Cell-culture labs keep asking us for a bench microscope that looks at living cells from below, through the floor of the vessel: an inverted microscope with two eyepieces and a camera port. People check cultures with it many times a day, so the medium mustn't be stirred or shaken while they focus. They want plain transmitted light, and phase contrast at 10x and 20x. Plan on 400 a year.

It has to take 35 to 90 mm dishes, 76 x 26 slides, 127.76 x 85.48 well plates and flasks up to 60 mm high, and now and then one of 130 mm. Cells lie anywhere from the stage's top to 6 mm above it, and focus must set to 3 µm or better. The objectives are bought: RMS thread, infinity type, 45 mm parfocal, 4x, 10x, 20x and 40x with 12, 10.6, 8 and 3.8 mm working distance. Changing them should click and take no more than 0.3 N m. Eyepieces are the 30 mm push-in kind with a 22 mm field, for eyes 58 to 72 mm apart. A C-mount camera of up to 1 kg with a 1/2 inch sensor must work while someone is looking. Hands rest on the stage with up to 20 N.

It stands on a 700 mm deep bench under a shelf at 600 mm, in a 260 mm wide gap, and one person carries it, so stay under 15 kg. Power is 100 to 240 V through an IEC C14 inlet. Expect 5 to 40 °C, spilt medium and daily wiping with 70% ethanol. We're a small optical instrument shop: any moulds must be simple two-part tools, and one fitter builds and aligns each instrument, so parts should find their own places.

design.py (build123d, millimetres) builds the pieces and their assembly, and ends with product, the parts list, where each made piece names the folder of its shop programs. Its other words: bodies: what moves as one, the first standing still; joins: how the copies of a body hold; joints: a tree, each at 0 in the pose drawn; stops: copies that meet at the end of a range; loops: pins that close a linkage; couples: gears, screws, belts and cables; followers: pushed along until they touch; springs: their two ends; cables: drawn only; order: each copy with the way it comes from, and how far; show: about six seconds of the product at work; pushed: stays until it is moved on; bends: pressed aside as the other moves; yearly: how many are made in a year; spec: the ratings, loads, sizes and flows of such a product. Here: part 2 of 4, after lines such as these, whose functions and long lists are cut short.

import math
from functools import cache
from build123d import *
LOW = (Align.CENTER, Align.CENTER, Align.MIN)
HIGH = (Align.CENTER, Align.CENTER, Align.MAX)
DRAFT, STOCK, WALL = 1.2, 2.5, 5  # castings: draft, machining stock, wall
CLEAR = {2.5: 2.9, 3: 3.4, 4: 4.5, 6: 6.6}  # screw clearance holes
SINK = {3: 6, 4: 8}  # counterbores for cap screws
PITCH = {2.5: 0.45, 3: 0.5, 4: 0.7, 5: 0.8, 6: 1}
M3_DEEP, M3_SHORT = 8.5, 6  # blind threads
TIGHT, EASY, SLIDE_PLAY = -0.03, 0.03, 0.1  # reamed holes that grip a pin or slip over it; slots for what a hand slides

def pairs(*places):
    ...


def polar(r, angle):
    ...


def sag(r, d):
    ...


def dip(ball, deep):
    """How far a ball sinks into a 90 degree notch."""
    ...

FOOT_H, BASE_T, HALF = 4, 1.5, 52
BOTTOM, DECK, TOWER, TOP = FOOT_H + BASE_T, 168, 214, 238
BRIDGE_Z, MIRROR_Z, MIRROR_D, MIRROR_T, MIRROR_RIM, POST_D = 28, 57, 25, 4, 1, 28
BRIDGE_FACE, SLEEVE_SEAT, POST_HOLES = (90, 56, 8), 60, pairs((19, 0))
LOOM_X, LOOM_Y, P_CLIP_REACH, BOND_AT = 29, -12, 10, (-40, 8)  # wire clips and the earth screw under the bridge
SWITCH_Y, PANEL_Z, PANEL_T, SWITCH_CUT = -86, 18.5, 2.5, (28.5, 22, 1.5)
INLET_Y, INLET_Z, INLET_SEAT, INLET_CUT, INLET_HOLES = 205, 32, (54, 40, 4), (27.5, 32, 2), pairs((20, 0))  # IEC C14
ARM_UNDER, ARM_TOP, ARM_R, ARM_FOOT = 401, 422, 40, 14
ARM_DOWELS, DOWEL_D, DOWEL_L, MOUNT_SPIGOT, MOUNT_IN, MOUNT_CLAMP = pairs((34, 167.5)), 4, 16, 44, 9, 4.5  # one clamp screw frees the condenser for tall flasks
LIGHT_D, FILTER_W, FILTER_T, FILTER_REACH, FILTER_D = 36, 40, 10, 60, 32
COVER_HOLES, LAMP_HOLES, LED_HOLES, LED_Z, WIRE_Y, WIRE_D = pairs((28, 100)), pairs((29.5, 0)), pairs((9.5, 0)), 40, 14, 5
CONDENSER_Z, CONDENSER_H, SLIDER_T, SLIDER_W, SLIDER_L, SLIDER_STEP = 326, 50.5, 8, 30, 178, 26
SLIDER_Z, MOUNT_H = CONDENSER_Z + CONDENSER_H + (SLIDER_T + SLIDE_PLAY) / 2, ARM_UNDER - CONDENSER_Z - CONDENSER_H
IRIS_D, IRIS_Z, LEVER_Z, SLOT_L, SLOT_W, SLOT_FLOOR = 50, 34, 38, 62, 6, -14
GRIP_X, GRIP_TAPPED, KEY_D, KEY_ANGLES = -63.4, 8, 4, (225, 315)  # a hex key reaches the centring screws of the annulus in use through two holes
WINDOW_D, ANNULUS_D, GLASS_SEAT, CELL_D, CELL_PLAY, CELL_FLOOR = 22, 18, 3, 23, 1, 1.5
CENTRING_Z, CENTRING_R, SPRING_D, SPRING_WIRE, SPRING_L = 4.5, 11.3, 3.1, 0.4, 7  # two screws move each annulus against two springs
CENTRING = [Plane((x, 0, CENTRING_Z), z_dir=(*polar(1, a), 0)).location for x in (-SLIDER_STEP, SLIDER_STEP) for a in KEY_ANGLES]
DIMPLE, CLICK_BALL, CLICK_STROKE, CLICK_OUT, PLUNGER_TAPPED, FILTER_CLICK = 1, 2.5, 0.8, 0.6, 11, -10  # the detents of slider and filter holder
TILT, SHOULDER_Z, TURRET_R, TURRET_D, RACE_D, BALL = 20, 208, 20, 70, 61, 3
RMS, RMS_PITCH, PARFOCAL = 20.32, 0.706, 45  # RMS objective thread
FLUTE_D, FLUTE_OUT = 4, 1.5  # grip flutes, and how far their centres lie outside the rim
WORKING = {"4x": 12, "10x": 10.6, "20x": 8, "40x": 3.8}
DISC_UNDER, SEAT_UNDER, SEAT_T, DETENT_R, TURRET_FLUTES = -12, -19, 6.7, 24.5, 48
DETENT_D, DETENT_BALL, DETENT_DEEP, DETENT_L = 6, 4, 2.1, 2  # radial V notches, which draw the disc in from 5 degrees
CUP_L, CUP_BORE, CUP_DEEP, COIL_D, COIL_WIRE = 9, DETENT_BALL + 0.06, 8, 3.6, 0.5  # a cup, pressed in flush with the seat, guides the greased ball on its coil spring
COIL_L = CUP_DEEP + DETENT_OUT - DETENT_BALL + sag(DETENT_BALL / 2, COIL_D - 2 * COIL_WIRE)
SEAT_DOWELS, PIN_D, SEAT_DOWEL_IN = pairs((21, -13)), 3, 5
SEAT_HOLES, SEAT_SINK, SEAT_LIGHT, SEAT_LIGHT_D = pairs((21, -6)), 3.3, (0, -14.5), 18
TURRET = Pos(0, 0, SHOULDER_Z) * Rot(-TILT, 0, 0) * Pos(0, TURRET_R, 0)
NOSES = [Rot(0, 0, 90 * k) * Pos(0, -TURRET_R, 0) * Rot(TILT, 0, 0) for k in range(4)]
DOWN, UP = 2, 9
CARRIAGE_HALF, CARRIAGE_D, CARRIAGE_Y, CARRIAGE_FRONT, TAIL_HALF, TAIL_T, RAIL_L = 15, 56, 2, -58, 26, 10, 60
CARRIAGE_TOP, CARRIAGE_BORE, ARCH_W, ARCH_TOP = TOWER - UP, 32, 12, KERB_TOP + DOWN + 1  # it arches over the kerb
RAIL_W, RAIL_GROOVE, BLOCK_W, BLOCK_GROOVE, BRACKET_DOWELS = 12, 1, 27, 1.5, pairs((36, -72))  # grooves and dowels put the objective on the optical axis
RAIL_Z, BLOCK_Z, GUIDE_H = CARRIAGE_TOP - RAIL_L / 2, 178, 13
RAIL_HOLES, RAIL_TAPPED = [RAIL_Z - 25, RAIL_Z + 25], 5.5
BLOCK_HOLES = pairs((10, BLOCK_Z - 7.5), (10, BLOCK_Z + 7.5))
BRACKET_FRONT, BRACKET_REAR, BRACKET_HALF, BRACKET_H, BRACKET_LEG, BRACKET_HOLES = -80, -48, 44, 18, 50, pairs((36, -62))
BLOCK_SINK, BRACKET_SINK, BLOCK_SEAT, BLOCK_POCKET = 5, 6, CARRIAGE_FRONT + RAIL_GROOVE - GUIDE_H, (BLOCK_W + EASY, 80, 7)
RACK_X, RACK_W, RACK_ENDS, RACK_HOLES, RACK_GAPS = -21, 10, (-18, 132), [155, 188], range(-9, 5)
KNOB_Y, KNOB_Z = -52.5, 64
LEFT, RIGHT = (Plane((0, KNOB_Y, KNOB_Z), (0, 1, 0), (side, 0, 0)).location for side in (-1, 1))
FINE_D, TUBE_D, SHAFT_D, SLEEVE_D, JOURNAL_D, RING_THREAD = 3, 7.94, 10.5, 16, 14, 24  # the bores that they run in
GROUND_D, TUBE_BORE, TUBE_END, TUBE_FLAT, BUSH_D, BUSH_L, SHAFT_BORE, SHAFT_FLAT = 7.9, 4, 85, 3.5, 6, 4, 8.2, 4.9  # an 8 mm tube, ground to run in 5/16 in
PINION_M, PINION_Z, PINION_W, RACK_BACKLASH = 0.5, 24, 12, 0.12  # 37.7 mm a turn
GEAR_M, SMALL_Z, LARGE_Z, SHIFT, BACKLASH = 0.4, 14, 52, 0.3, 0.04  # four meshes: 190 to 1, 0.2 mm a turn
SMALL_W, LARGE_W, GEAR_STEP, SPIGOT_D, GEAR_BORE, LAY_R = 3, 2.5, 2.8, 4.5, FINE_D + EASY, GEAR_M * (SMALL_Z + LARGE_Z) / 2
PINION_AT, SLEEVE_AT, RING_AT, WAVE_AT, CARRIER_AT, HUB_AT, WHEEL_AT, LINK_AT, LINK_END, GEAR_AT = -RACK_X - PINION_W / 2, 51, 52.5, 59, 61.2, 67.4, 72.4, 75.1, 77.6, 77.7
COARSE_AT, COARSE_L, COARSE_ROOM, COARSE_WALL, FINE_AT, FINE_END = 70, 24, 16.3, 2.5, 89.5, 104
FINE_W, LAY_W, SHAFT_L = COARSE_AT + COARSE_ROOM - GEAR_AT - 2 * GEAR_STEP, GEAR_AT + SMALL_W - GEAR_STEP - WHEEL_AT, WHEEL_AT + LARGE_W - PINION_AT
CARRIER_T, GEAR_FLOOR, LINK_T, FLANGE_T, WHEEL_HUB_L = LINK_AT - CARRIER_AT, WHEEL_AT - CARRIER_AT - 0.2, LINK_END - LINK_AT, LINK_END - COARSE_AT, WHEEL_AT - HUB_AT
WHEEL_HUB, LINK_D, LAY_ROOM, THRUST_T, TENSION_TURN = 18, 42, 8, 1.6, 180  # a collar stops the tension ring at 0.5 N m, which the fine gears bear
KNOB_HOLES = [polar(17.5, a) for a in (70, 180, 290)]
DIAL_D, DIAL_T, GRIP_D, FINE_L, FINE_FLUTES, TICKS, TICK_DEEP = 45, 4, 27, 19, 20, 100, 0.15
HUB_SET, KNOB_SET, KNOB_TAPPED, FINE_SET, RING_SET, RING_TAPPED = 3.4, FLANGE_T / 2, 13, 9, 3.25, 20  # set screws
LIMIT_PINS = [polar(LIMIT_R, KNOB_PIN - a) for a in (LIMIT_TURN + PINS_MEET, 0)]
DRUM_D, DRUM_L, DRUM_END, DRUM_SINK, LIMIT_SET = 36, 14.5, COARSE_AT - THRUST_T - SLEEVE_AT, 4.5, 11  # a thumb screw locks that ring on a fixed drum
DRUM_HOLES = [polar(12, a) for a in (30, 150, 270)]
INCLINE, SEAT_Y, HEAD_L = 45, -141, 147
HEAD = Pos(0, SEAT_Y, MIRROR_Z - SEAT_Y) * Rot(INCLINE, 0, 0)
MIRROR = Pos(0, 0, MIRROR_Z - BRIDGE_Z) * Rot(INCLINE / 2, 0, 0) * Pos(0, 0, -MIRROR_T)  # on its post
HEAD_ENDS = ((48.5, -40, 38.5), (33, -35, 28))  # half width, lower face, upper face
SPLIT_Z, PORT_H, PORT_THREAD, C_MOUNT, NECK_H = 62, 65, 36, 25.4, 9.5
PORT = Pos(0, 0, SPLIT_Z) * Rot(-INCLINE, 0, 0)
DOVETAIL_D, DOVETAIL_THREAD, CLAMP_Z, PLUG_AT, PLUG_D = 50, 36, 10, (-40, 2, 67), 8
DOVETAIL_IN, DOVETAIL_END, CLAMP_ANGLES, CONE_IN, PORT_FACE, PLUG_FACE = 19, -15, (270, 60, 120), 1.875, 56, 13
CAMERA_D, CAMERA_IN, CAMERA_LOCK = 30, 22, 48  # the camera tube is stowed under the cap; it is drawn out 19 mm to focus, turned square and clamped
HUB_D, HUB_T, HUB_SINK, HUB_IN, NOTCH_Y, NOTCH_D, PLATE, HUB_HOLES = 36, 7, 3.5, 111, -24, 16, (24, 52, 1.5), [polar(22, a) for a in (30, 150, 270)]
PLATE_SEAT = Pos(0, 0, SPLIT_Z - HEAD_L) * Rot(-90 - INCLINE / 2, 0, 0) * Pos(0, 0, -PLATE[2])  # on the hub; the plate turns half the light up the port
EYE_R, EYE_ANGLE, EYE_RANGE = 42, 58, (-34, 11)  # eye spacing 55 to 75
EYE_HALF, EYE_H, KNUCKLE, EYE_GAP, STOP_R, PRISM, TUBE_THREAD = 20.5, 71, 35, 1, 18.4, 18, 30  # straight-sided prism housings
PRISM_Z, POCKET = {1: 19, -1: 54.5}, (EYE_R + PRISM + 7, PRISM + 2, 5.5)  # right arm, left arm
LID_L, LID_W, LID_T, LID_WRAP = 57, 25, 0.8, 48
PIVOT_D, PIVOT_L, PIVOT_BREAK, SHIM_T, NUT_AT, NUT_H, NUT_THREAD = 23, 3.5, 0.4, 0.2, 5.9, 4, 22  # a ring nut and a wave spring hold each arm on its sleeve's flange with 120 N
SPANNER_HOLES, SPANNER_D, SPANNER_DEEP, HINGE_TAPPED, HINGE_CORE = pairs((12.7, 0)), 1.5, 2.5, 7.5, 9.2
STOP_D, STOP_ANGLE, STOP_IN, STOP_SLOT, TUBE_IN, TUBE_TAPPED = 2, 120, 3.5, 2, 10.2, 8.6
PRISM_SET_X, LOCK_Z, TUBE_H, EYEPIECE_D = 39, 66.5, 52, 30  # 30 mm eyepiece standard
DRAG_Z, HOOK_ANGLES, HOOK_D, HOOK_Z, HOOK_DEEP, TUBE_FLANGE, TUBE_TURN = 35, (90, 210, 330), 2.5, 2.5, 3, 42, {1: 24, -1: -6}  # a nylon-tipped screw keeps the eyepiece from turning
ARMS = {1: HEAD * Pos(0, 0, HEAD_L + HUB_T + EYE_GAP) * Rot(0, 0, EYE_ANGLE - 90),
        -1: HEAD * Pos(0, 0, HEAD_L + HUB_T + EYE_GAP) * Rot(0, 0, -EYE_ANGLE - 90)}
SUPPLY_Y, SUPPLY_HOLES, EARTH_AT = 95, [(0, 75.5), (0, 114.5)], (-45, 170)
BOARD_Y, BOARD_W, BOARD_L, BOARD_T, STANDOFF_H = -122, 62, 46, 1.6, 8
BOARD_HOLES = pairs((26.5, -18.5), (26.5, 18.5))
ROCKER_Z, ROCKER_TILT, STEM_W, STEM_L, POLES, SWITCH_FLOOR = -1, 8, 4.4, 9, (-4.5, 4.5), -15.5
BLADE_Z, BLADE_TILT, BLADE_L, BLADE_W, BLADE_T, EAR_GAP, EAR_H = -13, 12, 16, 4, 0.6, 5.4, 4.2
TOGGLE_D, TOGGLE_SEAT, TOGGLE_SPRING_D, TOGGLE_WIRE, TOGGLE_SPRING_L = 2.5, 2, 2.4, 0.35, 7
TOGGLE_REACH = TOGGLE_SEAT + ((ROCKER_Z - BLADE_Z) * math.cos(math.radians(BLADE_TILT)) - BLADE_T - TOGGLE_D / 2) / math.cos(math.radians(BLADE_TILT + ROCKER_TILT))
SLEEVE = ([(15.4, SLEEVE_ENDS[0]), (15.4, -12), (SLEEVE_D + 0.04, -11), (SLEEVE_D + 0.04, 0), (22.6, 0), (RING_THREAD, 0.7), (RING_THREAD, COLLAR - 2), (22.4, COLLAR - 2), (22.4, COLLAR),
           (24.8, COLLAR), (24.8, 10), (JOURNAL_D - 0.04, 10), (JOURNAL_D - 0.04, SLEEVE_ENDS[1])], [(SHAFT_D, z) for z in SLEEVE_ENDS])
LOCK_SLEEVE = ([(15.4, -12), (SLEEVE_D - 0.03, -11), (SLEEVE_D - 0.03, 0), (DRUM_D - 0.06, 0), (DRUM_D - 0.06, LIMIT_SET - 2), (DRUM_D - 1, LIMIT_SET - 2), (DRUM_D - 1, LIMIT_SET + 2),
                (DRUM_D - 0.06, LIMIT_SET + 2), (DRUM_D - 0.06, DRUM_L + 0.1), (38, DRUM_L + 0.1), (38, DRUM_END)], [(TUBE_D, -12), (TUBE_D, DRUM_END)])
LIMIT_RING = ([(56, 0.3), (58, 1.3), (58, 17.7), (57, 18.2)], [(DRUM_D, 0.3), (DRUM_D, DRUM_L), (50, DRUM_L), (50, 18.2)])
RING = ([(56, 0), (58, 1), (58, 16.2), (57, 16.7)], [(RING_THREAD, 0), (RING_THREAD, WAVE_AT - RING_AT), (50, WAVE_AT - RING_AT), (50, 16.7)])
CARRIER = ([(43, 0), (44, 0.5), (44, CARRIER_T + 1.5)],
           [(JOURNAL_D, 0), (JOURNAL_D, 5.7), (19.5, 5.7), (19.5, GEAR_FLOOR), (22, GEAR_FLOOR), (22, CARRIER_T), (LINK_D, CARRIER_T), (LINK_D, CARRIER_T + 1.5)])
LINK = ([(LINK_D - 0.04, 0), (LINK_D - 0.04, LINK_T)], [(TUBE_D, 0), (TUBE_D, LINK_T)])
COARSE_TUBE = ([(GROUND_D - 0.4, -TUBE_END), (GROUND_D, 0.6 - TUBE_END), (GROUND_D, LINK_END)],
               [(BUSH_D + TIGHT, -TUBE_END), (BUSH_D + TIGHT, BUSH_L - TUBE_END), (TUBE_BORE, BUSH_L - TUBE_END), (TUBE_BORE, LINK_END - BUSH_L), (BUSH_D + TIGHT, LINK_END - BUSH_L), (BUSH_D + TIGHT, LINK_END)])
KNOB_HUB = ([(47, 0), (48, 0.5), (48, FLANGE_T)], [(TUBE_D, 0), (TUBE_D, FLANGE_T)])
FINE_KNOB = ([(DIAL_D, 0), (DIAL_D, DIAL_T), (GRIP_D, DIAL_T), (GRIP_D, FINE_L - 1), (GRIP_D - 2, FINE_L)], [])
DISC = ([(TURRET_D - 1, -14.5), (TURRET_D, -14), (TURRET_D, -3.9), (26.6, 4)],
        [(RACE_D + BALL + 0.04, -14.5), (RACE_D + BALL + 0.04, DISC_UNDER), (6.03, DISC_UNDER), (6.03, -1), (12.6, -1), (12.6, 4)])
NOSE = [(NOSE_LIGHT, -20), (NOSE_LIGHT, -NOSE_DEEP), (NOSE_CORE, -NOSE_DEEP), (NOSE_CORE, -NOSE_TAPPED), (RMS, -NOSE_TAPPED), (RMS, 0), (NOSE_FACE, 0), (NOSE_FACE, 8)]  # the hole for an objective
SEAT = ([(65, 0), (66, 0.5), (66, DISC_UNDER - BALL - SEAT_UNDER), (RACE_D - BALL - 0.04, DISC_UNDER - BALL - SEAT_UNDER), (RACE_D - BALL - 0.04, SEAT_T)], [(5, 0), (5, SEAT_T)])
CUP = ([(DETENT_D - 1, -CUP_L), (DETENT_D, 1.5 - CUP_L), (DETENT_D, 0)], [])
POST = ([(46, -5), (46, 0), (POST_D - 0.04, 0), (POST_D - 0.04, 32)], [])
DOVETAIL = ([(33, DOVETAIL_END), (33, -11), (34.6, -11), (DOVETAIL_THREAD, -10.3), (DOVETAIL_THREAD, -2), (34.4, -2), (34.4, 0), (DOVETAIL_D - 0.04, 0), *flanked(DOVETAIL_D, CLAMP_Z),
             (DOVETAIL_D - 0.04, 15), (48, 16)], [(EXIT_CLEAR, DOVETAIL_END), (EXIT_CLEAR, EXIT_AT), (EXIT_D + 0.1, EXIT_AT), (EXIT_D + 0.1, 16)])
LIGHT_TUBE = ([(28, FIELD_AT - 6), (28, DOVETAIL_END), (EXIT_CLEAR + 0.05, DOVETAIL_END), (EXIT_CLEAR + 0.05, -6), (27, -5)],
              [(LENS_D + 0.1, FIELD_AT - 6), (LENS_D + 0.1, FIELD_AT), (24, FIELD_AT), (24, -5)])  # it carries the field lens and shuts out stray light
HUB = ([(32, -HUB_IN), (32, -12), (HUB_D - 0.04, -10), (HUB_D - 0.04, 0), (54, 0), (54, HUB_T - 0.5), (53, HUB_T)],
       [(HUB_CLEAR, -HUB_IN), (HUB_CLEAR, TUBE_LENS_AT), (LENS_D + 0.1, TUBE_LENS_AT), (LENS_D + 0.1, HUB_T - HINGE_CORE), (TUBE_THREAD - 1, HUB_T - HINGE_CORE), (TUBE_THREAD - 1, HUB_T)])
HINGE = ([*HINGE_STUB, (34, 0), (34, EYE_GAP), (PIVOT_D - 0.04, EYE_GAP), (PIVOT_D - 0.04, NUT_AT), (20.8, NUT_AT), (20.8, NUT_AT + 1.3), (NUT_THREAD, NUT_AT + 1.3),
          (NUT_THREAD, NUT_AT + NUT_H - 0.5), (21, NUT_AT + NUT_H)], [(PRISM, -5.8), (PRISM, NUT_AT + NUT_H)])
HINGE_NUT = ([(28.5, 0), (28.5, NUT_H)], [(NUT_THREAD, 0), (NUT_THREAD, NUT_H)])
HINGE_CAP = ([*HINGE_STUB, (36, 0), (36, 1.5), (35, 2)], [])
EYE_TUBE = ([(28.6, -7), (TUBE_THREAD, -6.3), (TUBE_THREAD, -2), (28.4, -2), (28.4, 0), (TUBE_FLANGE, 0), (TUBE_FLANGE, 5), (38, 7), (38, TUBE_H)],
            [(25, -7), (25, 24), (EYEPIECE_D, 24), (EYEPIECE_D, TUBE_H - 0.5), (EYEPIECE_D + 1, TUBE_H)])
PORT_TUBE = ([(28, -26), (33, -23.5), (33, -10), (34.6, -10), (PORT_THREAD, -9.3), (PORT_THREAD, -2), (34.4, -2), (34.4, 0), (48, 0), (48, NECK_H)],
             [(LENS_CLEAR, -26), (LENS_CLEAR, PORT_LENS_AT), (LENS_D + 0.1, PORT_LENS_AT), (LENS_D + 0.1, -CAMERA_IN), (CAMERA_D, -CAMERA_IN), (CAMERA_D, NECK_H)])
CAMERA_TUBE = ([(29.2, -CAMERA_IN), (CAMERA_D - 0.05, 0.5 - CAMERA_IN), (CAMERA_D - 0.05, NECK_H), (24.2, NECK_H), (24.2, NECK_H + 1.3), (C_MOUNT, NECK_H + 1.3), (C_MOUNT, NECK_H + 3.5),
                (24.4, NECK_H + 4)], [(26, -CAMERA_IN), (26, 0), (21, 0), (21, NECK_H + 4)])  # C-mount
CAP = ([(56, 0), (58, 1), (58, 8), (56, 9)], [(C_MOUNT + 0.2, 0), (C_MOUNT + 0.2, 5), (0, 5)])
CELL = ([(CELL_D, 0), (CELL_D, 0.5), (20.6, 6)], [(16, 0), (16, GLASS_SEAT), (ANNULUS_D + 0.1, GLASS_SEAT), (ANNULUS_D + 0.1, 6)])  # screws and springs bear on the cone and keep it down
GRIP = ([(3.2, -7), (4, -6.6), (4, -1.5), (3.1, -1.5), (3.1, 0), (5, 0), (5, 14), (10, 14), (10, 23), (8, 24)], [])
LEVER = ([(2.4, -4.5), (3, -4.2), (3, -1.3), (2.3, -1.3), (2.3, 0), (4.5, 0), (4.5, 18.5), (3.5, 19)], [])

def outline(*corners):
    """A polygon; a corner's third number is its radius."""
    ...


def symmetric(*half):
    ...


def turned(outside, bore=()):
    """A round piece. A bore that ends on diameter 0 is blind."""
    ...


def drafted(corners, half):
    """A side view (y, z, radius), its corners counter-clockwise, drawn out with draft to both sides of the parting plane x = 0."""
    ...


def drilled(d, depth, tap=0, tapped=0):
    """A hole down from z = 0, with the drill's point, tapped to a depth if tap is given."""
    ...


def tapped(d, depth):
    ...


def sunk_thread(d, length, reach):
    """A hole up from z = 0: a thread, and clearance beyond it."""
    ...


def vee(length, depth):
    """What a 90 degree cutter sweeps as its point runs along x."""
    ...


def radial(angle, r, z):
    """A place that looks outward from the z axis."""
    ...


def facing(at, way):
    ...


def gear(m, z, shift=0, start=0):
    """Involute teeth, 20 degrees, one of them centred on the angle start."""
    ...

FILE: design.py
def make_slider():
    with BuildPart() as slider:
        with BuildSketch():
            RectangleRounded(SLIDER_L, SLIDER_W, 1.5)
        extrude(amount=SLIDER_T)
        Hole(WINDOW_D / 2)
        with Locations(*pairs((SLIDER_STEP, 0, SLIDER_T))):
            CounterBoreHole(ANNULUS_D / 2, CELL_D / 2 + CELL_PLAY, SLIDER_T - CELL_FLOOR)
        with Locations(*CENTRING):  # each screw's hole runs on across the pocket and seats a spring
            Cylinder(2, 24, align=LOW, mode=Mode.SUBTRACT)
            add(drilled(4 - PITCH[4], CENTRING_R + SPRING_L), mode=Mode.SUBTRACT)
        with Locations(*[facing((k * SLIDER_STEP, SLIDER_W / 2, SLIDER_T / 2), (0, -1, 0)) for k in (-1, 0, 1)]):
            Cone(DIMPLE, 0, DIMPLE, align=LOW, mode=Mode.SUBTRACT)
        with Locations(facing((GRIP_X, -SLIDER_W / 2, SLIDER_T / 2), (0, -1, 0))):
            add(tapped(4, GRIP_TAPPED), mode=Mode.SUBTRACT)
    return slider.part


def make_annulus_cell():
    return turned(*CELL)


def make_centring_spring():
    return ring(SPRING_D, SPRING_D - 2 * SPRING_WIRE, SPRING_L)


def make_slider_grip():
    return turned(*GRIP)


def make_iris_lever():
    return turned(*LEVER)


# ---------------------------------------------------------------- turret and focus slide
def make_turret_disc():
    with BuildPart() as disc:
        add(turned(*DISC))
        with Locations(*NOSES):
            add(turned(NOSE), mode=Mode.SUBTRACT)
        with Locations(Pos(0, 0, DISC_UNDER + DETENT_DEEP) * Rot(180, 0, 0)):
            with PolarLocations(DETENT_R, 4, 45):
                add(vee(DETENT_L, DETENT_DEEP), mode=Mode.SUBTRACT)
        with PolarLocations(TURRET_D / 2 + FLUTE_OUT, TURRET_FLUTES):
            Cylinder(FLUTE_D / 2, 40, mode=Mode.SUBTRACT)
    return disc.part


def make_turret_seat():
    with BuildPart() as seat:
        add(turned(*SEAT))
        with Locations((0, 0, SEAT_T)):
            with Locations(SEAT_LIGHT):
                Hole(SEAT_LIGHT_D / 2)
            with Locations(polar(DETENT_R, 45)):
                Hole((DETENT_D + TIGHT) / 2)
            with Locations(*SEAT_DOWELS):
                Hole((PIN_D + EASY) / 2)
            with Locations(*SEAT_HOLES):
                CounterBoreHole(CLEAR[3] / 2, SINK[3] / 2, SEAT_SINK)
    return seat.part


def make_detent():
    with BuildPart() as cup:
        add(turned(*CUP))
        Cylinder(CUP_BORE / 2, CUP_DEEP, align=HIGH, mode=Mode.SUBTRACT)
    return cup.part


def make_detent_spring():
    return ring(COIL_D, COIL_D - 2 * COIL_WIRE, COIL_L)


def carriage_plan():
    with BuildSketch() as plan:
        add(symmetric((TAIL_HALF, CARRIAGE_FRONT), (TAIL_HALF, CARRIAGE_FRONT + TAIL_T), (CARRIAGE_HALF, CARRIAGE_FRONT + TAIL_T, 9), (CARRIAGE_HALF, 0)))
        with Locations((0, CARRIAGE_Y)):
            Circle(CARRIAGE_D / 2)
        fillet([v for v in vertices() if -CARRIAGE_D / 2 < v.Y < -10], 9)
        Circle(CARRIAGE_BORE / 2, mode=Mode.SUBTRACT)
    return plan.sketch


def make_carriage():
    seat = TURRET * Pos(0, 0, SEAT_UNDER)
    with BuildPart() as carriage:
        with BuildSketch(Plane.XY.offset(DECK + DOWN)):
            add(carriage_plan())
        extrude(amount=CARRIAGE_TOP - DECK - DOWN)
        split(bisect_by=Plane(seat), keep=Keep.BOTTOM)
        with Locations((0, CARRIAGE_FRONT + TAIL_T / 2, RAIL_Z)):
            Box(2 * TAIL_HALF, TAIL_T, RAIL_L)
        with Locations((0, CARRIAGE_FRONT + TAIL_T + ARCH_W / 2, ARCH_TOP)):
            Box(2 * TAIL_HALF, ARCH_W, RAIL_L, align=HIGH, mode=Mode.SUBTRACT)
        with Locations((0, CARRIAGE_FRONT, RAIL_Z)):
            Box(RAIL_W + EASY, 2 * RAIL_GROOVE, RAIL_L, mode=Mode.SUBTRACT)
        with Locations(*[seat * Pos(x, y) for x, y in SEAT_DOWELS]):
            add(drilled(PIN_D + TIGHT, SEAT_DOWEL_IN + 1), mode=Mode.SUBTRACT)
        with Locations(*[seat * Pos(x, y) for x, y in SEAT_HOLES]):
            add(tapped(3, M3_DEEP), mode=Mode.SUBTRACT)
        with Locations(*[facing((0, CARRIAGE_FRONT + RAIL_GROOVE, z), (0, -1, 0)) for z in RAIL_HOLES]):
            add(tapped(3, RAIL_TAPPED), mode=Mode.SUBTRACT)
        with Locations(*[facing((RACK_X, CARRIAGE_FRONT, z), (0, -1, 0)) for z in RACK_HOLES]):
            Cylinder(1.5, TAIL_T + 4, align=HIGH, mode=Mode.SUBTRACT)
    return carriage.part


def make_guide_bracket():
    with BuildPart() as bracket:
        with BuildSketch(Plane.XZ.offset(-BRACKET_REAR)):
            add(symmetric((CARRIAGE_HALF, TOWER - BRACKET_LEG, 3), (CARRIAGE_HALF, TOWER), (BRACKET_HALF, TOWER), (BRACKET_HALF, TOWER + BRACKET_H, 2)))
            fillet([v for v in vertices() if abs(abs(v.X) - CARRIAGE_HALF) + abs(v.Y - TOWER) < 0.1], 6.5)
        extrude(amount=BRACKET_REAR - BRACKET_FRONT)
        with Locations((0, BLOCK_SEAT + BLOCK_GROOVE + 20, TOWER)):
            Box(2 * BRACKET_HALF, 40, BRACKET_LEG, align=HIGH, mode=Mode.SUBTRACT)
        with BuildSketch(Plane.XZ.offset(-BLOCK_SEAT)):
            with Locations((0, TOWER - BRACKET_LEG)):
                RectangleRounded(*BLOCK_POCKET)
        extrude(amount=-BLOCK_GROOVE, mode=Mode.SUBTRACT)
        with Locations(*[(x, y, TOWER) for x, y in BRACKET_DOWELS]):
            Hole((DOWEL_D + EASY) / 2)
        with Locations(*[facing((x, BRACKET_FRONT, z), (0, -1, 0)) for x, z in BLOCK_HOLES]):
            CounterBoreHole(CLEAR[3] / 2, SINK[3] / 2, BLOCK_SINK, 10)
        with Locations(*[(x, y, TOWER + BRACKET_H) for x, y in BRACKET_HOLES]):
            CounterBoreHole(CLEAR[4] / 2, SINK[4] / 2, BRACKET_SINK, BRACKET_H)
    return bracket.part


def make_rack():  # its pitch line is y = 0
    gap = lambda y: math.pi * PINION_M / 4 + RACK_BACKLASH / 2 + y * math.tan(math.radians(20))
    with BuildPart() as rack:
        with BuildSketch(Plane.YZ):
            add(outline(*[(PINION_M - w, z) for w, z in ((0, RACK_ENDS[0]), (0, RACK_ENDS[1]), (RACK_W, RACK_ENDS[1]), (RACK_W, RACK_ENDS[0]))]))
            with Locations(*[(0, k * math.pi * PINION_M) for k in RACK_GAPS]):
                Polygon(*[(y * PINION_M, side * gap(y * PINION_M)) for y, side in ((-1.25, -1), (1.5, -1), (1.5, 1), (-1.25, 1))], align=None, mode=Mode.SUBTRACT)
        extrude(amount=RACK_W / 2, both=True)
        with Locations(*[facing((0, 0, z - KNOB_Z), (0, -1, 0)) for z in RACK_HOLES]):
            Hole(CLEAR[3] / 2)
    return rack.part


def make_mirror_post():
    with BuildPart() as post:
        add(turned(*POST))
        split(bisect_by=Plane(MIRROR).offset(MIRROR_RIM), keep=Keep.BOTTOM)
        with Locations(MIRROR):
            Cylinder(MIRROR_D / 2 + 0.05, MIRROR_RIM, align=LOW, mode=Mode.SUBTRACT)
        with Locations(*POST_HOLES):
            Cylinder(CLEAR[3] / 2, 5, align=HIGH, mode=Mode.SUBTRACT)
    return post.part


# ---------------------------------------------------------------- focus drive
def make_sleeve():
    return turned(*SLEEVE)


def make_tension_ring():
    with BuildPart() as collar:
        add(turned(*RING))
        with Locations(facing((0, 0, RING_SET), (1, 0, 0))):  # for the screw that brakes it on its thread
            add(sunk_thread(3, RING_TAPPED, 30), mode=Mode.SUBTRACT)
    return collar.part


def make_lock_sleeve():
    with BuildPart() as sleeve:
        add(turned(*LOCK_SLEEVE))
        with Locations(*[(x, y, DRUM_END) for x, y in DRUM_HOLES]):
            CounterBoreHole(CLEAR[3] / 2, SINK[3] / 2, DRUM_SINK)
    return sleeve.part


def make_limit_ring():
    with BuildPart() as collar:
        add(turned(*LIMIT_RING))
        with Locations(LIMIT_PINS[0]):
            Hole((PIN_D + TIGHT) / 2)
        with Locations(radial(90, 0, LIMIT_SET)):
            Cylinder(2, 30, align=LOW, mode=Mode.SUBTRACT)
    return collar.part


def make_pinion_shaft():
    with BuildPart() as shaft:
        with BuildSketch():
            add(gear(PINION_M, PINION_Z))
        extrude(amount=PINION_W)
        Cylinder(SHAFT_D / 2 - 0.02, SHAFT_L, align=LOW)
        Hole(SHAFT_BORE / 2)
        with Locations((0, -SHAFT_FLAT - 1, HUB_AT + HUB_SET - PINION_AT)):
            Box(SHAFT_D, 2, 3, mode=Mode.SUBTRACT)
    return shaft.part


def make_coarse_tube():
    with BuildPart() as tube:
        add(turned(*COARSE_TUBE))
        with Locations((TUBE_FLAT + 1, 0, -COARSE_AT - KNOB_SET)):
            Box(2, TUBE_D, 4, mode=Mode.SUBTRACT)
    return tube.part


def make_link_plate():
    with BuildPart() as plate:
        add(turned(*LINK))
        for d, places in ((CLEAR[3], KNOB_HOLES), (LAY_ROOM, [(LAY_R, 0)])):
            with Locations(*places):
                Hole(d / 2)
    return plate.part


def make_fine_shaft():
    with BuildPart() as shaft:
        Cylinder((FINE_D - EASY) / 2, 2 * FINE_END)
    return shaft.part


def spur(m, z, shift, width, bore, start=0):
    with BuildPart() as wheel:
        with BuildSketch():
            add(gear(m, z, shift, start))
            Circle(bore / 2, mode=Mode.SUBTRACT)
        extrude(amount=width)
    return wheel.part


def make_fine_pinion():
    return spur(GEAR_M, SMALL_Z, SHIFT, FINE_W, FINE_D)


def make_output_wheel():
    with BuildPart() as wheel:
        Cylinder(WHEEL_HUB / 2, WHEEL_HUB_L, align=LOW)
        with Locations((0, 0, WHEEL_HUB_L)):
            add(spur(GEAR_M, LARGE_Z, -SHIFT, LARGE_W, SHAFT_D, 180 / LARGE_Z))
        Cylinder(SHAFT_D / 2, 20, mode=Mode.SUBTRACT)
        with Locations(radial(270, 0, HUB_SET)):
            Cylinder(1.5, 9.5, align=LOW, mode=Mode.SUBTRACT)
    return wheel.part


def make_compound_gear():
    with BuildPart() as compound:
        with BuildSketch():
            add(gear(GEAR_M, SMALL_Z, SHIFT))
        extrude(amount=SMALL_W)
        with BuildSketch(Plane.XY.offset(SMALL_W)):
            add(gear(GEAR_M, LARGE_Z, -SHIFT, 180 / LARGE_Z))
        extrude(amount=LARGE_W)
        Cylinder(GEAR_BORE / 2, 20, mode=Mode.SUBTRACT)
    return compound.part


def make_lay_pinion():  # the last stage bears the coarse knobs' torque, so it is brass
    with BuildPart() as pinion:
        Cylinder(SPIGOT_D / 2 - 0.02, LARGE_W, align=LOW)
        with BuildSketch(Plane.XY.offset(LARGE_W)):
            add(gear(GEAR_M, SMALL_Z, SHIFT))
        extrude(amount=LAY_W)
        Cylinder(GEAR_BORE / 2, 20, mode=Mode.SUBTRACT)
    return pinion.part


def make_lay_wheel():
    return spur(GEAR_M, LARGE_Z, -SHIFT, LARGE_W, SPIGOT_D, 180 / LARGE_Z)


def make_gear_carrier():
    with BuildPart() as carrier:
        add(turned(*CARRIER))
        with Locations(*[(x, y, CARRIER_T) for x, y in KNOB_HOLES]):
            add(tapped(3, M3_SHORT), mode=Mode.SUBTRACT)
        with Locations((LAY_R, 0, CARRIER_T)):
            CounterBoreHole((PIN_D + TIGHT) / 2, LAY_ROOM / 2, CARRIER_T - GEAR_FLOOR)
        with Locations(radial(270, 0, HUB_AT + HUB_SET - CARRIER_AT)):  # the way in for the output wheel's set screw
            Cylinder(CLEAR[3] / 2, 25, align=LOW, mode=Mode.SUBTRACT)
    return carrier.part


def make_knob_hub():
    with BuildPart() as hub:
        add(turned(*KNOB_HUB))
        for d, places in ((3, KNOB_HOLES), (PIN_D + TIGHT, LIMIT_PINS[1:])):
            with Locations(*places):
                Hole(d / 2)
        with Locations(radial(0, 0, KNOB_SET)):
            add(sunk_thread(4, KNOB_TAPPED, 25), mode=Mode.SUBTRACT)
    return hub.part


def coarse_room():
    return turned([(51, 0), (48.8, COARSE_ROOM)])


def coarse_bosses():
    with BuildPart() as bosses:
        with Locations(*[(x, y, FLANGE_T) for x, y in KNOB_HOLES]):
            Cone(4.6, 4.9, COARSE_ROOM - FLANGE_T, align=LOW)
    return bosses.part


def make_coarse_knob():
    floor = COARSE_ROOM + COARSE_WALL
    with BuildPart() as knob:
        Cone(28, 26, COARSE_L, align=LOW)
        fillet(knob.edges().sort_by(Axis.Z)[-1], 0.8)
        with Locations((0, 0, 2)):
            with PolarLocations(32, 16):
                Cone(4, 6.9, COARSE_L - 1.5, align=LOW, mode=Mode.SUBTRACT)
        add([coarse_room(), turned([(DIAL_D + 1, floor), (DIAL_D + 1.5, COARSE_L)])], mode=Mode.SUBTRACT)
        with Locations(Rot(0, 0, 11.25) * Pos(DIAL_D / 2 + 2, 0, COARSE_L)):  # the index that the dial is read against
            Box(5, 0.6, 0.8, mode=Mode.SUBTRACT)
        add(coarse_bosses())
        with Locations(*KNOB_HOLES):
            add(turned([(CLEAR[3], 0), (CLEAR[3], FLANGE_T + COARSE_WALL), (6.2, FLANGE_T + COARSE_WALL), (6.6, floor)]), mode=Mode.SUBTRACT)
        Hole(CLEAR[FINE_D] / 2)
    return knob.part


def tick_start(k):
    return DIAL_D / 2 - (4.5 if k % 10 == 0 else 2.2)


def make_fine_knob():
    with BuildPart() as knob:
        add(turned(*FINE_KNOB))
        with Locations((0, 0, DIAL_T + 1)):
            with PolarLocations(GRIP_D / 2 + FLUTE_OUT, FINE_FLUTES):
                Cylinder(FLUTE_D / 2, FINE_L, align=LOW, mode=Mode.SUBTRACT)
        ticks = []
        for k in range(TICKS):
            with BuildPart(mode=Mode.PRIVATE) as tick:
                with BuildSketch(Plane.YZ.offset(tick_start(k))):
                    Polygon((0, DIAL_T - TICK_DEEP), (2 * TICK_DEEP, DIAL_T + TICK_DEEP), (-2 * TICK_DEEP, DIAL_T + TICK_DEEP), align=None)
                extrude(amount=5)
            ticks.append(Rot(0, 0, 360 * k / TICKS) * tick.part)
        add(ticks, mode=Mode.SUBTRACT)
        with Locations(Rot(180, 0, 0)):
            add(drilled(FINE_D, FINE_END - FINE_AT + 0.5), mode=Mode.SUBTRACT)
        with Locations(facing((0, 0, FINE_SET), (0, 1, 0))):
            Cylinder(1.5, GRIP_D, align=LOW, mode=Mode.SUBTRACT)
    return knob.part


# ---------------------------------------------------------------- head
def head_loft(wall, start, end):
    with BuildPart() as form:
        for z in (start, end):
            half, lower, upper = (a + (b - a) * z / HEAD_L for a, b in zip(*HEAD_ENDS))
            with BuildSketch(Plane.XY.offset(z)):
                add(symmetric((0, lower - 0.8 + wall), (half - wall, lower + wall, 7 - wall), (half - wall, upper - wall, 7 - wall), (0, upper + 0.8 - wall)))
        loft()
    return form.part


@cache
def head_form():
    with BuildPart() as form:
        add(head_loft(0, -6, HEAD_L + 6))
        with Locations(PORT * Pos(0, 0, 16)):
            Cone(31, 26.5, PORT_H - 10, align=LOW)
        top = PORT * Pos(0, 0, PORT_H + STOCK)
        lid = [(p.Y, p.Z) for p in ((top * Pos(0, y)).position for y in (-24, 60))]
        add(drafted([(-60, -STOCK), (lid[1][0], -STOCK), *lid[::-1], (lid[0][0], HEAD_L + STOCK), (-60, HEAD_L + STOCK)], 52), mode=Mode.INTERSECT)
    return form.part


@cache
def head_room():
    with BuildPart() as room:
        add(head_loft(WALL, 17, HEAD_L - 10))
        add(turned([(DOVETAIL_D - 5, -6), (DOVETAIL_D - 5, 20), (HUB_D - 5, 20), (HUB_D - 5, HEAD_L + 6)]))
        with Locations(PORT):
            add(turned([(47, 0), (45, PORT_H - 12), (20, PORT_H - 12), (20, PORT_H + 6)]))
    return room.part


def make_head():
    with BuildPart() as head:
        add(head_form())
        add(head_room(), mode=Mode.SUBTRACT)
        split(bisect_by=Plane.XY)
        split(bisect_by=Plane.XY.offset(HEAD_L), keep=Keep.BOTTOM)
        add(turned([(DOVETAIL_D, 0), (DOVETAIL_D, DOVETAIL_IN), (1, DOVETAIL_IN), (1, HEAD_L - 12), (HUB_D, HEAD_L - 12), (HUB_D, HEAD_L)]), mode=Mode.SUBTRACT)
        with Locations(PORT * Pos(0, 0, PORT_H)):
            add(turned([(PORT_THREAD, -13), (PORT_THREAD, 0), (PORT_FACE, 0), (PORT_FACE, 20)]), mode=Mode.SUBTRACT)
        with Locations(*[(x, y, HEAD_L) for x, y in HUB_HOLES]):
            Cylinder(1.5, 12, align=HIGH, mode=Mode.SUBTRACT)
        with Locations(*[radial(a, 0, CLAMP_Z) for a in CLAMP_ANGLES]):
            Cylinder(2.5, 50, align=LOW, mode=Mode.SUBTRACT)
        with Locations(facing(PLUG_AT, (-1, 0, 0))):
            add(turned([(PLUG_D, -8), (PLUG_D, 0), (PLUG_FACE, 0), (PLUG_FACE, 5)]), mode=Mode.SUBTRACT)
    return head.part


def make_dovetail():
    return turned(*DOVETAIL)


def make_light_tube():
    return turned(*LIGHT_TUBE)


def make_hub():
    with BuildPart() as hub:
        add(turned(*HUB))
        with Locations((0, 0, HUB_T)):
            Cylinder(TUBE_THREAD / 2, HINGE_TAPPED, align=HIGH, mode=Mode.SUBTRACT)
        split(bisect_by=Plane(PLATE_SEAT).offset(PLATE[2]), keep=Keep.BOTTOM)
        with Locations(PLATE_SEAT):  # a channel places the splitter plate and guards its edges
            Box(PLATE[0] + 0.1, HUB_IN, PLATE[2], align=LOW, mode=Mode.SUBTRACT)
        with Locations(PLATE_SEAT * Pos(0, NOTCH_Y)):  # blunts the edge where the seat leaves the bore
            Cylinder(NOTCH_D / 2, 4, align=HIGH, mode=Mode.SUBTRACT)
        with Locations(*[(x, y, HUB_T) for x, y in HUB_HOLES]):
            CounterBoreHole(CLEAR[3] / 2, SINK[3] / 2, HUB_SINK, HUB_T)
    return hub.part


def eye_arm(side):
    """A prism housing that swings about the beam. side: 1 the right one, with the lower knuckle; -1 the left one."""
    far, up = EYE_R + EYE_HALF, side * EYE_HALF
    with BuildPart() as arm:
        with BuildSketch():
            add(outline((EYE_R - 19.5, -up, 14), (far, -up, 14), (far, up, 5), (EYE_R - 19.5, up, 5)))
        extrude(amount=EYE_H)
        with BuildSketch(Plane.XY.offset(0 if side > 0 else EYE_H - KNUCKLE)):
            add(outline((0, -up), (far, -up, 14), (far, up, 5), (0, up)))
            Circle(EYE_HALF)
        extrude(amount=KNUCKLE)
        with BuildSketch(Plane.XZ.offset(side * PRISM / 2)):  # the prism's pocket
            with Locations((EYE_R / 2, PRISM_Z[side])):
                RectangleRounded(*POCKET)
        extrude(amount=-side * 40, mode=Mode.SUBTRACT)
        socket = 0 if side > 0 else EYE_H - KNUCKLE
        with Locations((0, 0, socket)):  # the hinge's bearing, chamfered to clear the sleeve's corner, and the room for its spring and nut
            add(turned([(PIVOT_D + 2 * PIVOT_BREAK, 0), (PIVOT_D, PIVOT_BREAK), (PIVOT_D, PIVOT_L), (TUBE_THREAD - 1, PIVOT_L), (TUBE_THREAD - 1, KNUCKLE - HINGE_TAPPED),
                        (TUBE_THREAD, KNUCKLE - HINGE_TAPPED), (TUBE_THREAD, KNUCKLE)]), mode=Mode.SUBTRACT)
        with Locations((EYE_R, 0, EYE_H)):
            add(turned([(PRISM, PRISM_Z[side] - EYE_H), (PRISM, -TUBE_IN), (TUBE_THREAD - 1, -TUBE_IN), (TUBE_THREAD - 1, -TUBE_TAPPED),
                        (TUBE_THREAD, -TUBE_TAPPED), (TUBE_THREAD, 0)]), mode=Mode.SUBTRACT)
        with Locations(*[facing((x, 0, z), (0, -side, 0)) for x, z in ((PRISM_SET_X, PRISM_Z[side]), (EYE_R, LOCK_Z))]):  # one screw trims the prism while its cement sets, one locks the tube
            Cylinder(1.5, 25, align=LOW, mode=Mode.SUBTRACT)
        if side > 0:  # the stop pin
            with Locations((*polar(STOP_R, STOP_ANGLE), KNUCKLE)):
                add(drilled(STOP_D + EASY, STOP_IN + 0.8), mode=Mode.SUBTRACT)
        else:  # the pin's slot limits the eye spacing
            with BuildSketch(Plane.XY.offset(socket)):
                SlotArc(CenterArc((0, 0), STOP_R, STOP_ANGLE + 2 * EYE_ANGLE + EYE_RANGE[0] + 0.6, EYE_RANGE[1] - EYE_RANGE[0] - 1.2, mode=Mode.PRIVATE), STOP_D + 0.4)
            extrude(amount=STOP_SLOT, mode=Mode.SUBTRACT)
    return arm.part


def make_right_arm():
    return eye_arm(1)


def make_left_arm():
    return eye_arm(-1)


def make_prism_cover():
    with BuildPart() as cover:
        with BuildSketch():
            with BuildLine():
                for r in (EYE_HALF, EYE_HALF + LID_T):
                    CenterArc((0, 0), r, 90, LID_WRAP)
                    Line((0, r), (LID_L, r))
                Line(polar(EYE_HALF, 90 + LID_WRAP), polar(EYE_HALF + LID_T, 90 + LID_WRAP))
                Line((LID_L, EYE_HALF), (LID_L, EYE_HALF + LID_T))
            make_face()
        extrude(amount=LID_W / 2, both=True)
    return cover.part

def make_hinge_sleeve():
    with BuildPart() as sleeve:
        add(turned(*HINGE))
        with Locations(*[(x, y, EYE_GAP) for x, y in SPANNER_HOLES]):
            add(drilled(SPANNER_D, SPANNER_DEEP), mode=Mode.SUBTRACT)
    return sleeve.part


def make_hinge_nut():
    with BuildPart() as collar:
        add(turned(*HINGE_NUT))
        with Locations(*[(x, y, NUT_H) for x, y in SPANNER_HOLES]):
            add(drilled(SPANNER_D, SPANNER_DEEP), mode=Mode.SUBTRACT)
    return collar.part


def make_hinge_cap():
    return turned(*HINGE_CAP)


def make_eyepiece_tube():
    with BuildPart() as tube:
        add(turned(*EYE_TUBE))
        with Locations(radial(0, 0, DRAG_Z)):
            Cylinder(1.5, 20, align=LOW, mode=Mode.SUBTRACT)
        with Locations(*[radial(a, TUBE_FLANGE / 2, HOOK_Z) for a in HOOK_ANGLES]):  # for a hook spanner
            add(drilled(HOOK_D, HOOK_DEEP), mode=Mode.SUBTRACT)
    return tube.part


def make_port_tube():
    with BuildPart() as tube:
        add(turned(*PORT_TUBE))
        with Locations(radial(CAMERA_LOCK, 0, NECK_H / 2)):
            Cylinder(2, 25, align=LOW, mode=Mode.SUBTRACT)
    return tube.part


def make_camera_tube():
    return turned(*CAMERA_TUBE)


def make_port_cap():
    return turned(*CAP)


def make_board():
    with BuildPart() as board:
        with BuildSketch():
            Rectangle(BOARD_W, BOARD_L)
            with Locations(*BOARD_HOLES):
                Circle(1.6, mode=Mode.SUBTRACT)
        extrude(amount=BOARD_T)
    return board.part


# ---------------------------------------------------------------- bought parts
@cache
def screw(kind, d, length):
    """kind: cap, button, sunk, pan, set or cone."""
    head = {"cap": [({3: 5.5, 4: 7, 6: 10}.get(d), z) for z in (0, d)], "button": [(1.9 * d, 0), (1.9 * d, 0.1 * d), (1.5 * d, 0.4 * d), (0.8 * d, 0.55 * d)],
            "pan": [(1.9 * d, 0), (1.9 * d, 0.5 * d), (1.25 * d, 0.82 * d)], "sunk": [(2.24 * d, 0)], "set": [], "cone": []}[kind]
    tip, lead = (0.25 * d, 0.375 * d) if kind == "cone" else (0.77 * d, 0.12 * d)
    with BuildPart() as part:
        add(turned([(tip, -length), (d, lead - length), (d, -0.62 * d if kind == "sunk" else 0), *head]))
        with BuildSketch(part.faces().sort_by(Axis.Z)[-1]):
            RegularPolygon(d * (0.4 if kind == "cap" else 0.25), 6, major_radius=False)
        extrude(amount=-0.45 * d, mode=Mode.SUBTRACT)
    return part.part


def ring(outside, bore, height):
    return turned([(outside, 0), (outside, height)], [(bore, 0), (bore, height)] if bore else [])


def lens(d, upper, lower, thick):
    """A lens or cemented doublet whose lower rim lies on z = 0; upper and lower are its convex radii, 0 if flat."""
    with BuildPart() as glass:
        with BuildSketch(Plane.XZ):
            with BuildLine():
                low, top = -sag(lower, d), thick - sag(lower, d)
                for r, a, b in ((lower, (0, low), (d / 2, 0)), (upper, (0, top), (d / 2, top - sag(upper, d)))):
                    TangentArc(a, b, tangent=(1, 0)) if r else Line(a, b)
                Line((d / 2, 0), (d / 2, top - sag(upper, d)))
                Line((0, low), (0, top))
            make_face()
        revolve(axis=Axis.Z)
    return glass.part


def seated(shoulder, clear, d, upper, lower, thick):
    """A lens that rests on the edge of a shoulder's clear bore."""
    return Pos(0, 0, shoulder + sag(lower, d) - sag(lower, clear)) * lens(d, upper, lower, thick)


def prism(*side_view, width):
    with BuildPart() as glass:
        with BuildSketch(Plane.XZ):
            add(outline(*side_view))
        extrude(amount=width / 2, both=True)
    return glass.part


def objective(power):
    tip = PARFOCAL - WORKING[power]
    with BuildPart() as barrel:
        add(turned([(RMS, -4.5), (RMS, 0), (23, 0), (23, 5), (22, 5), (22, 17), (21.4, 17), (21.4, 18.5), (22, 18.5), (22, tip - 9), (18, tip - 7), (18, tip - 4), (10, tip)],
                   [(13, -4.5), (13, 4), (7, 4), (7, tip)]))
    return barrel.part


def ball_cage():
    with BuildPart() as cage:
        with Locations((0, 0, -0.4)):
            add(ring(RACE_D + 2, RACE_D - 2, 0.8))
        with PolarLocations(RACE_D / 2, 18):
            Sphere(BALL / 2, rotation=(0, 0, 90))
    return cage.part


def wave_washer(outside, bore, t, high, waves):
    wave = lambda r: Edge.make_spline([(*polar(r, a), (high - t) / 2 * (1 + math.cos(math.radians(waves * a)))) for a in range(0, 360, 10)], periodic=True)
    with BuildPart() as washer:
        extrude(Face.make_surface_from_curves(wave(bore / 2), wave(outside / 2)), amount=t, dir=(0, 0, 1))
    return washer.part


def nylon_tip(d):
    return ring(d / 2, 0, d / 2)


def nylon_screw(d, length):
    return Pos(0, 0, length) * screw("set", d, length - d / 4) - nylon_tip(d)


def thumb_screw():
    with BuildPart() as part:
        add(turned([(3.2, -16), (4, -15.6), (4, 0), (8, 0), (8, 6), (15.2, 6), (16, 6.4), (16, 9.1), (15.2, 9.5)]))
        with PolarLocations(8, 46):
            Box(0.6, 0.6, 20, rotation=(0, 0, 45), mode=Mode.SUBTRACT)
    return part.part


def p_clip():
    with BuildPart() as clip:
        with BuildSketch(Plane.XZ):
            Rectangle(15, 2.4, align=Align.MIN)
            with Locations((0, 3.2)):
                Circle(3.2)
                Circle(2, mode=Mode.SUBTRACT)
        extrude(amount=5, both=True)
        with Locations((P_CLIP_REACH, 0)):
            Cylinder(2.2, 10, mode=Mode.SUBTRACT)
    return clip.part


def plunger_body(d, length, ball, slot):
    with BuildPart() as sleeve:
        add(turned([(d, -length), (d, -0.3), (d - 0.6, 0)]))
        add(turned([(ball + 0.1, -5.5), (ball + 0.1, -0.15), (ball - 0.03, -0.15), (ball - 0.03, 0)]), mode=Mode.SUBTRACT)
        with Locations((0, 0, -length)):
            Box(d + 1, slot, 1.4, mode=Mode.SUBTRACT)
    return sleeve.part


def plunger_ball(d, out):
    with BuildPart() as ball:
        with Locations((0, 0, out - d / 2)):
            Sphere(d / 2)
    return ball.part


def rail_section(play):
    return symmetric((6 + play, -play), (6 + play, 3.6), (5 + play, 4.6), (5 + play, 5.4), (6 + play, 6.4), (6 + play, 8 + play))


def guide_rail():
    with BuildPart() as rail:
        with BuildSketch(Plane.XZ):
            add(rail_section(0))
        extrude(amount=RAIL_L / 2, both=True)
        with Locations(*[(0, y, 8) for y in (-25, 0, 25)]):
            CounterBoreHole(1.75, 3, 4.5)
    return rail.part


def guide_block():
    with BuildPart() as block:
        with BuildSketch(Plane.XZ):
            add(symmetric((13.5, 3), (13.5, GUIDE_H)))
            add(rail_section(0.05), mode=Mode.SUBTRACT)
        extrude(amount=34.7 / 2, both=True)
        with Locations(*[(x, z - BLOCK_Z, GUIDE_H) for x, z in BLOCK_HOLES]):
            Hole(1.5, 3.5)
    return block.part


def iris_ring():
    with BuildPart() as cam:
        add(ring(IRIS_D - 0.4, 38.1, 5.8))
        with Locations(facing((0, -IRIS_D / 2, 2.9), (0, -1, 0))):
            Cylinder(1.5, 5, align=HIGH, mode=Mode.SUBTRACT)
    return cam.part


def led():
    with BuildPart() as star:
        add(turned([(24, 0), (24, 1.6), (9, 1.6), (9, 2.4)]))
        with Locations(*LED_HOLES):
            Hole(CLEAR[2.5] / 2)
    return star.part


def switch_housing():
    with BuildPart() as housing:
        with BuildSketch():
            RectangleRounded(31, 25, 1)
        extrude(amount=2.2)
        with BuildSketch():
            RectangleRounded(SWITCH_CUT[0] - 0.3, SWITCH_CUT[1] - 0.3, 1.5)
        extrude(amount=-17)
        add(prism(*[(side * x, z) for side in (1, -1) for x, z in ((14, -PANEL_T), (14.85, -PANEL_T - 0.1), (14, -11))[::side]], width=9))
        with Locations((0, 0, SWITCH_FLOOR)):
            Box(21, 14.4, 20, align=LOW, mode=Mode.SUBTRACT)
        with Locations(*[(0, y, BLADE_Z) for y in POLES]):  # each blade's fulcrum, its fixed contact and its rest
            add(prism((0, 0), (-1, -3), (1, -3), width=BLADE_W))
            with Locations(*[Rot(0, side * BLADE_TILT, 0) * Pos(side * (BLADE_L / 2 - 1), 0) for side in (-1, 1)]):
                Cylinder(1, 2, align=HIGH)
        with Locations((0, 0, ROCKER_Z)):
            Cylinder(1.05, 18, rotation=(90, 0, 0), mode=Mode.SUBTRACT)
        with Locations(*[(x, y, -17) for x in (0, 10) for y in (-5.5, 5.5)]):
            Box(0.8, 6.3, 9, align=HIGH)
    return housing.part


def switch_rocker():
    with BuildPart() as rocker:
        add(prism((-9, -2), (9, -2), (8, 5.8), (0, 3.6), (-9, 3.6), width=14))
        Cylinder(1, 17.8, rotation=(90, 0, 0))
        with Locations(Rot(0, -ROCKER_TILT, 0)):  # the stem, bored for the springs and plungers
            Box(STEM_W, 14, STEM_L, align=HIGH)
            with Locations(*[(0, y, TOGGLE_SEAT) for y in POLES]):
                Cylinder(TOGGLE_D / 2 + 0.05, TOGGLE_SEAT + STEM_L, align=HIGH, mode=Mode.SUBTRACT)
    return rocker.part


def rocker_plunger():
    with BuildPart() as plunger:
        with Locations((0, 0, TOGGLE_REACH)):
            Cylinder(TOGGLE_D / 2, TOGGLE_REACH - TOGGLE_SPRING_L, align=HIGH)
            Sphere(TOGGLE_D / 2)
    return plunger.part


def contact_blade():  # the stem stands between its ears, and so forces a stuck contact open
    with BuildPart() as blade:
        Box(BLADE_L, BLADE_W, BLADE_T, align=LOW)
        with GridLocations(EAR_GAP + BLADE_T, 0, 2, 1):
            Box(BLADE_T, BLADE_W / 2, EAR_H, align=LOW)
    return blade.part


def inlet():
    with BuildPart() as socket:
        with BuildSketch():
            add(symmetric((15.5, -18, 2), (25, -4, 4), (25, 4, 4), (15.5, 18, 2)))
        extrude(amount=3)
        with BuildSketch():
            RectangleRounded(INLET_CUT[0] - 0.4, INLET_CUT[1] - 0.4, 2.3)
        extrude(amount=-24)
        with BuildSketch(Plane.XY.offset(3)):
            add(symmetric((12.3, -3.3), (12.3, 8.3), (7.3, 13.3)))
        extrude(amount=-16.5, mode=Mode.SUBTRACT)
        with Locations((-7, 3, -32), (7, 3, -32), (0, 7, -32)):
            Box(2, 4, 33, align=LOW)
        with Locations((0, -10.2, 3)):  # the fuse drawer
            Box(24, 8, 3, mode=Mode.SUBTRACT)
            Box(23, 7, 1.5, align=HIGH)
        with Locations(*[(x, y, 3) for x, y in INLET_HOLES]):
            CounterSinkHole(1.7, 3.36, counter_sink_angle=90)
    return socket.part


def supply():
    with BuildPart() as case:
        Box(51, 62.5, 15, align=LOW)
        with Locations((0, -7)):
            Box(51, 48.5, 28, align=LOW)
        with Locations((0, 24, 15)):
            with GridLocations(7.62, 0, 5, 1):
                Cylinder(2.7, 2.5, align=LOW)
        with Locations(*[(x, y - SUPPLY_Y) for x, y in SUPPLY_HOLES]):
            Cylinder(1.5, 3.2, align=LOW, mode=Mode.SUBTRACT)
    return case.part


def potentiometer():
    with BuildPart() as body:
        add(turned([(16.5, -8.5), (16.5, 0), (7, 0), (7, 7)]))
        Cylinder(3.06, 8, align=LOW, mode=Mode.SUBTRACT)
        with Locations((7.8, 0, 0.5)):
            Box(0.9, 2.4, 2)
        with Locations(*[(-9, y, -3.5) for y in (-5, 0, 5)]):
            Box(17, 2.2, 0.5)
    return body.part


def nut(d, across, height):
    with BuildPart() as part:
        with BuildSketch():
            RegularPolygon(across / 2, 6, major_radius=False)
            Circle(d / 2, mode=Mode.SUBTRACT)
        extrude(amount=height)
    return part.part


def dimmer_knob():
    with BuildPart() as knob:
        add(turned([(20, 0), (20, 15), (18, 16)], [(14, 0), (14, 4.5), (6.02, 4.5), (6.02, 14), (0, 14)]))
        with Locations(facing((0, 0, 9), (0, 1, 0))):
            Cylinder(1.5, 11, align=LOW, mode=Mode.SUBTRACT)
    return knob.part


def earth_tag():
    with BuildPart() as tag:
        with Locations((8, 0)):
            Box(12, 4, 0.8, align=LOW)
        Cylinder(4, 0.8, align=LOW)
        Hole(2.15)
    return tag.part


# ---------------------------------------------------------------- the product
SIDES = (LEFT, RIGHT)
SEAT_PLACE = TURRET * Pos(0, 0, SEAT_UNDER)
TURRET_DETENT = SEAT_PLACE * Pos(*polar(DETENT_R, 45), SEAT_T)
CLICKS = [facing(face, inward) * Pos(0, 0, dip(CLICK_BALL, DIMPLE) - CLICK_OUT)
          for face, inward in (((0, SLIDER_W / 2, SLIDER_Z), (0, -1, 0)), ((FILTER_W / 2, FILTER_CLICK, ARM_TOP - FILTER_T / 2), (-1, 0, 0)))]
SLIDER = Pos(0, 0, SLIDER_Z - SLIDER_T / 2)
CELLS = [SLIDER * Pos(place) for place in pairs((SLIDER_STEP, 0, CELL_FLOOR))]
GUIDE = Pos(0, CARRIAGE_FRONT + RAIL_GROOVE, 0) * Rot(90, 0, 0)
SWITCH = Plane((-HALF, SWITCH_Y, PANEL_Z), (0, 1, 0), (-1, 0, 0)).location
TOGGLES = [SWITCH * Pos(0, y, ROCKER_Z) * Rot(0, 180 - ROCKER_TILT, 0) * Pos(0, 0, -TOGGLE_SEAT) for y in POLES]
BLADES = [SWITCH * Pos(0, y, BLADE_Z) * Rot(0, BLADE_TILT, 0) for y in POLES]
DIMMER = Plane((HALF - PANEL_T, SWITCH_Y, PANEL_Z), (0, 1, 0), (1, 0, 0)).location
INLET = Plane((0, INLET_Y, INLET_Z), (-1, 0, 0), (0, 1, 0)).location
PORT_TOP = HEAD * PORT * Pos(0, 0, PORT_H)
HUB_PLACE = HEAD * Pos(0, 0, HEAD_L)
TUBES = [ARMS[side] * Pos(EYE_R, 0, EYE_H) * Rot(0, 0, TUBE_TURN[side]) for side in (1, -1)]
EYES = [tube * Pos(0, 0, TUBE_H) for tube in TUBES]
GEARS = [LEFT * Pos(r, 0, z) for r, z in ((LAY_R, GEAR_AT + GEAR_STEP), (0, GEAR_AT), (LAY_R, WHEEL_AT))]
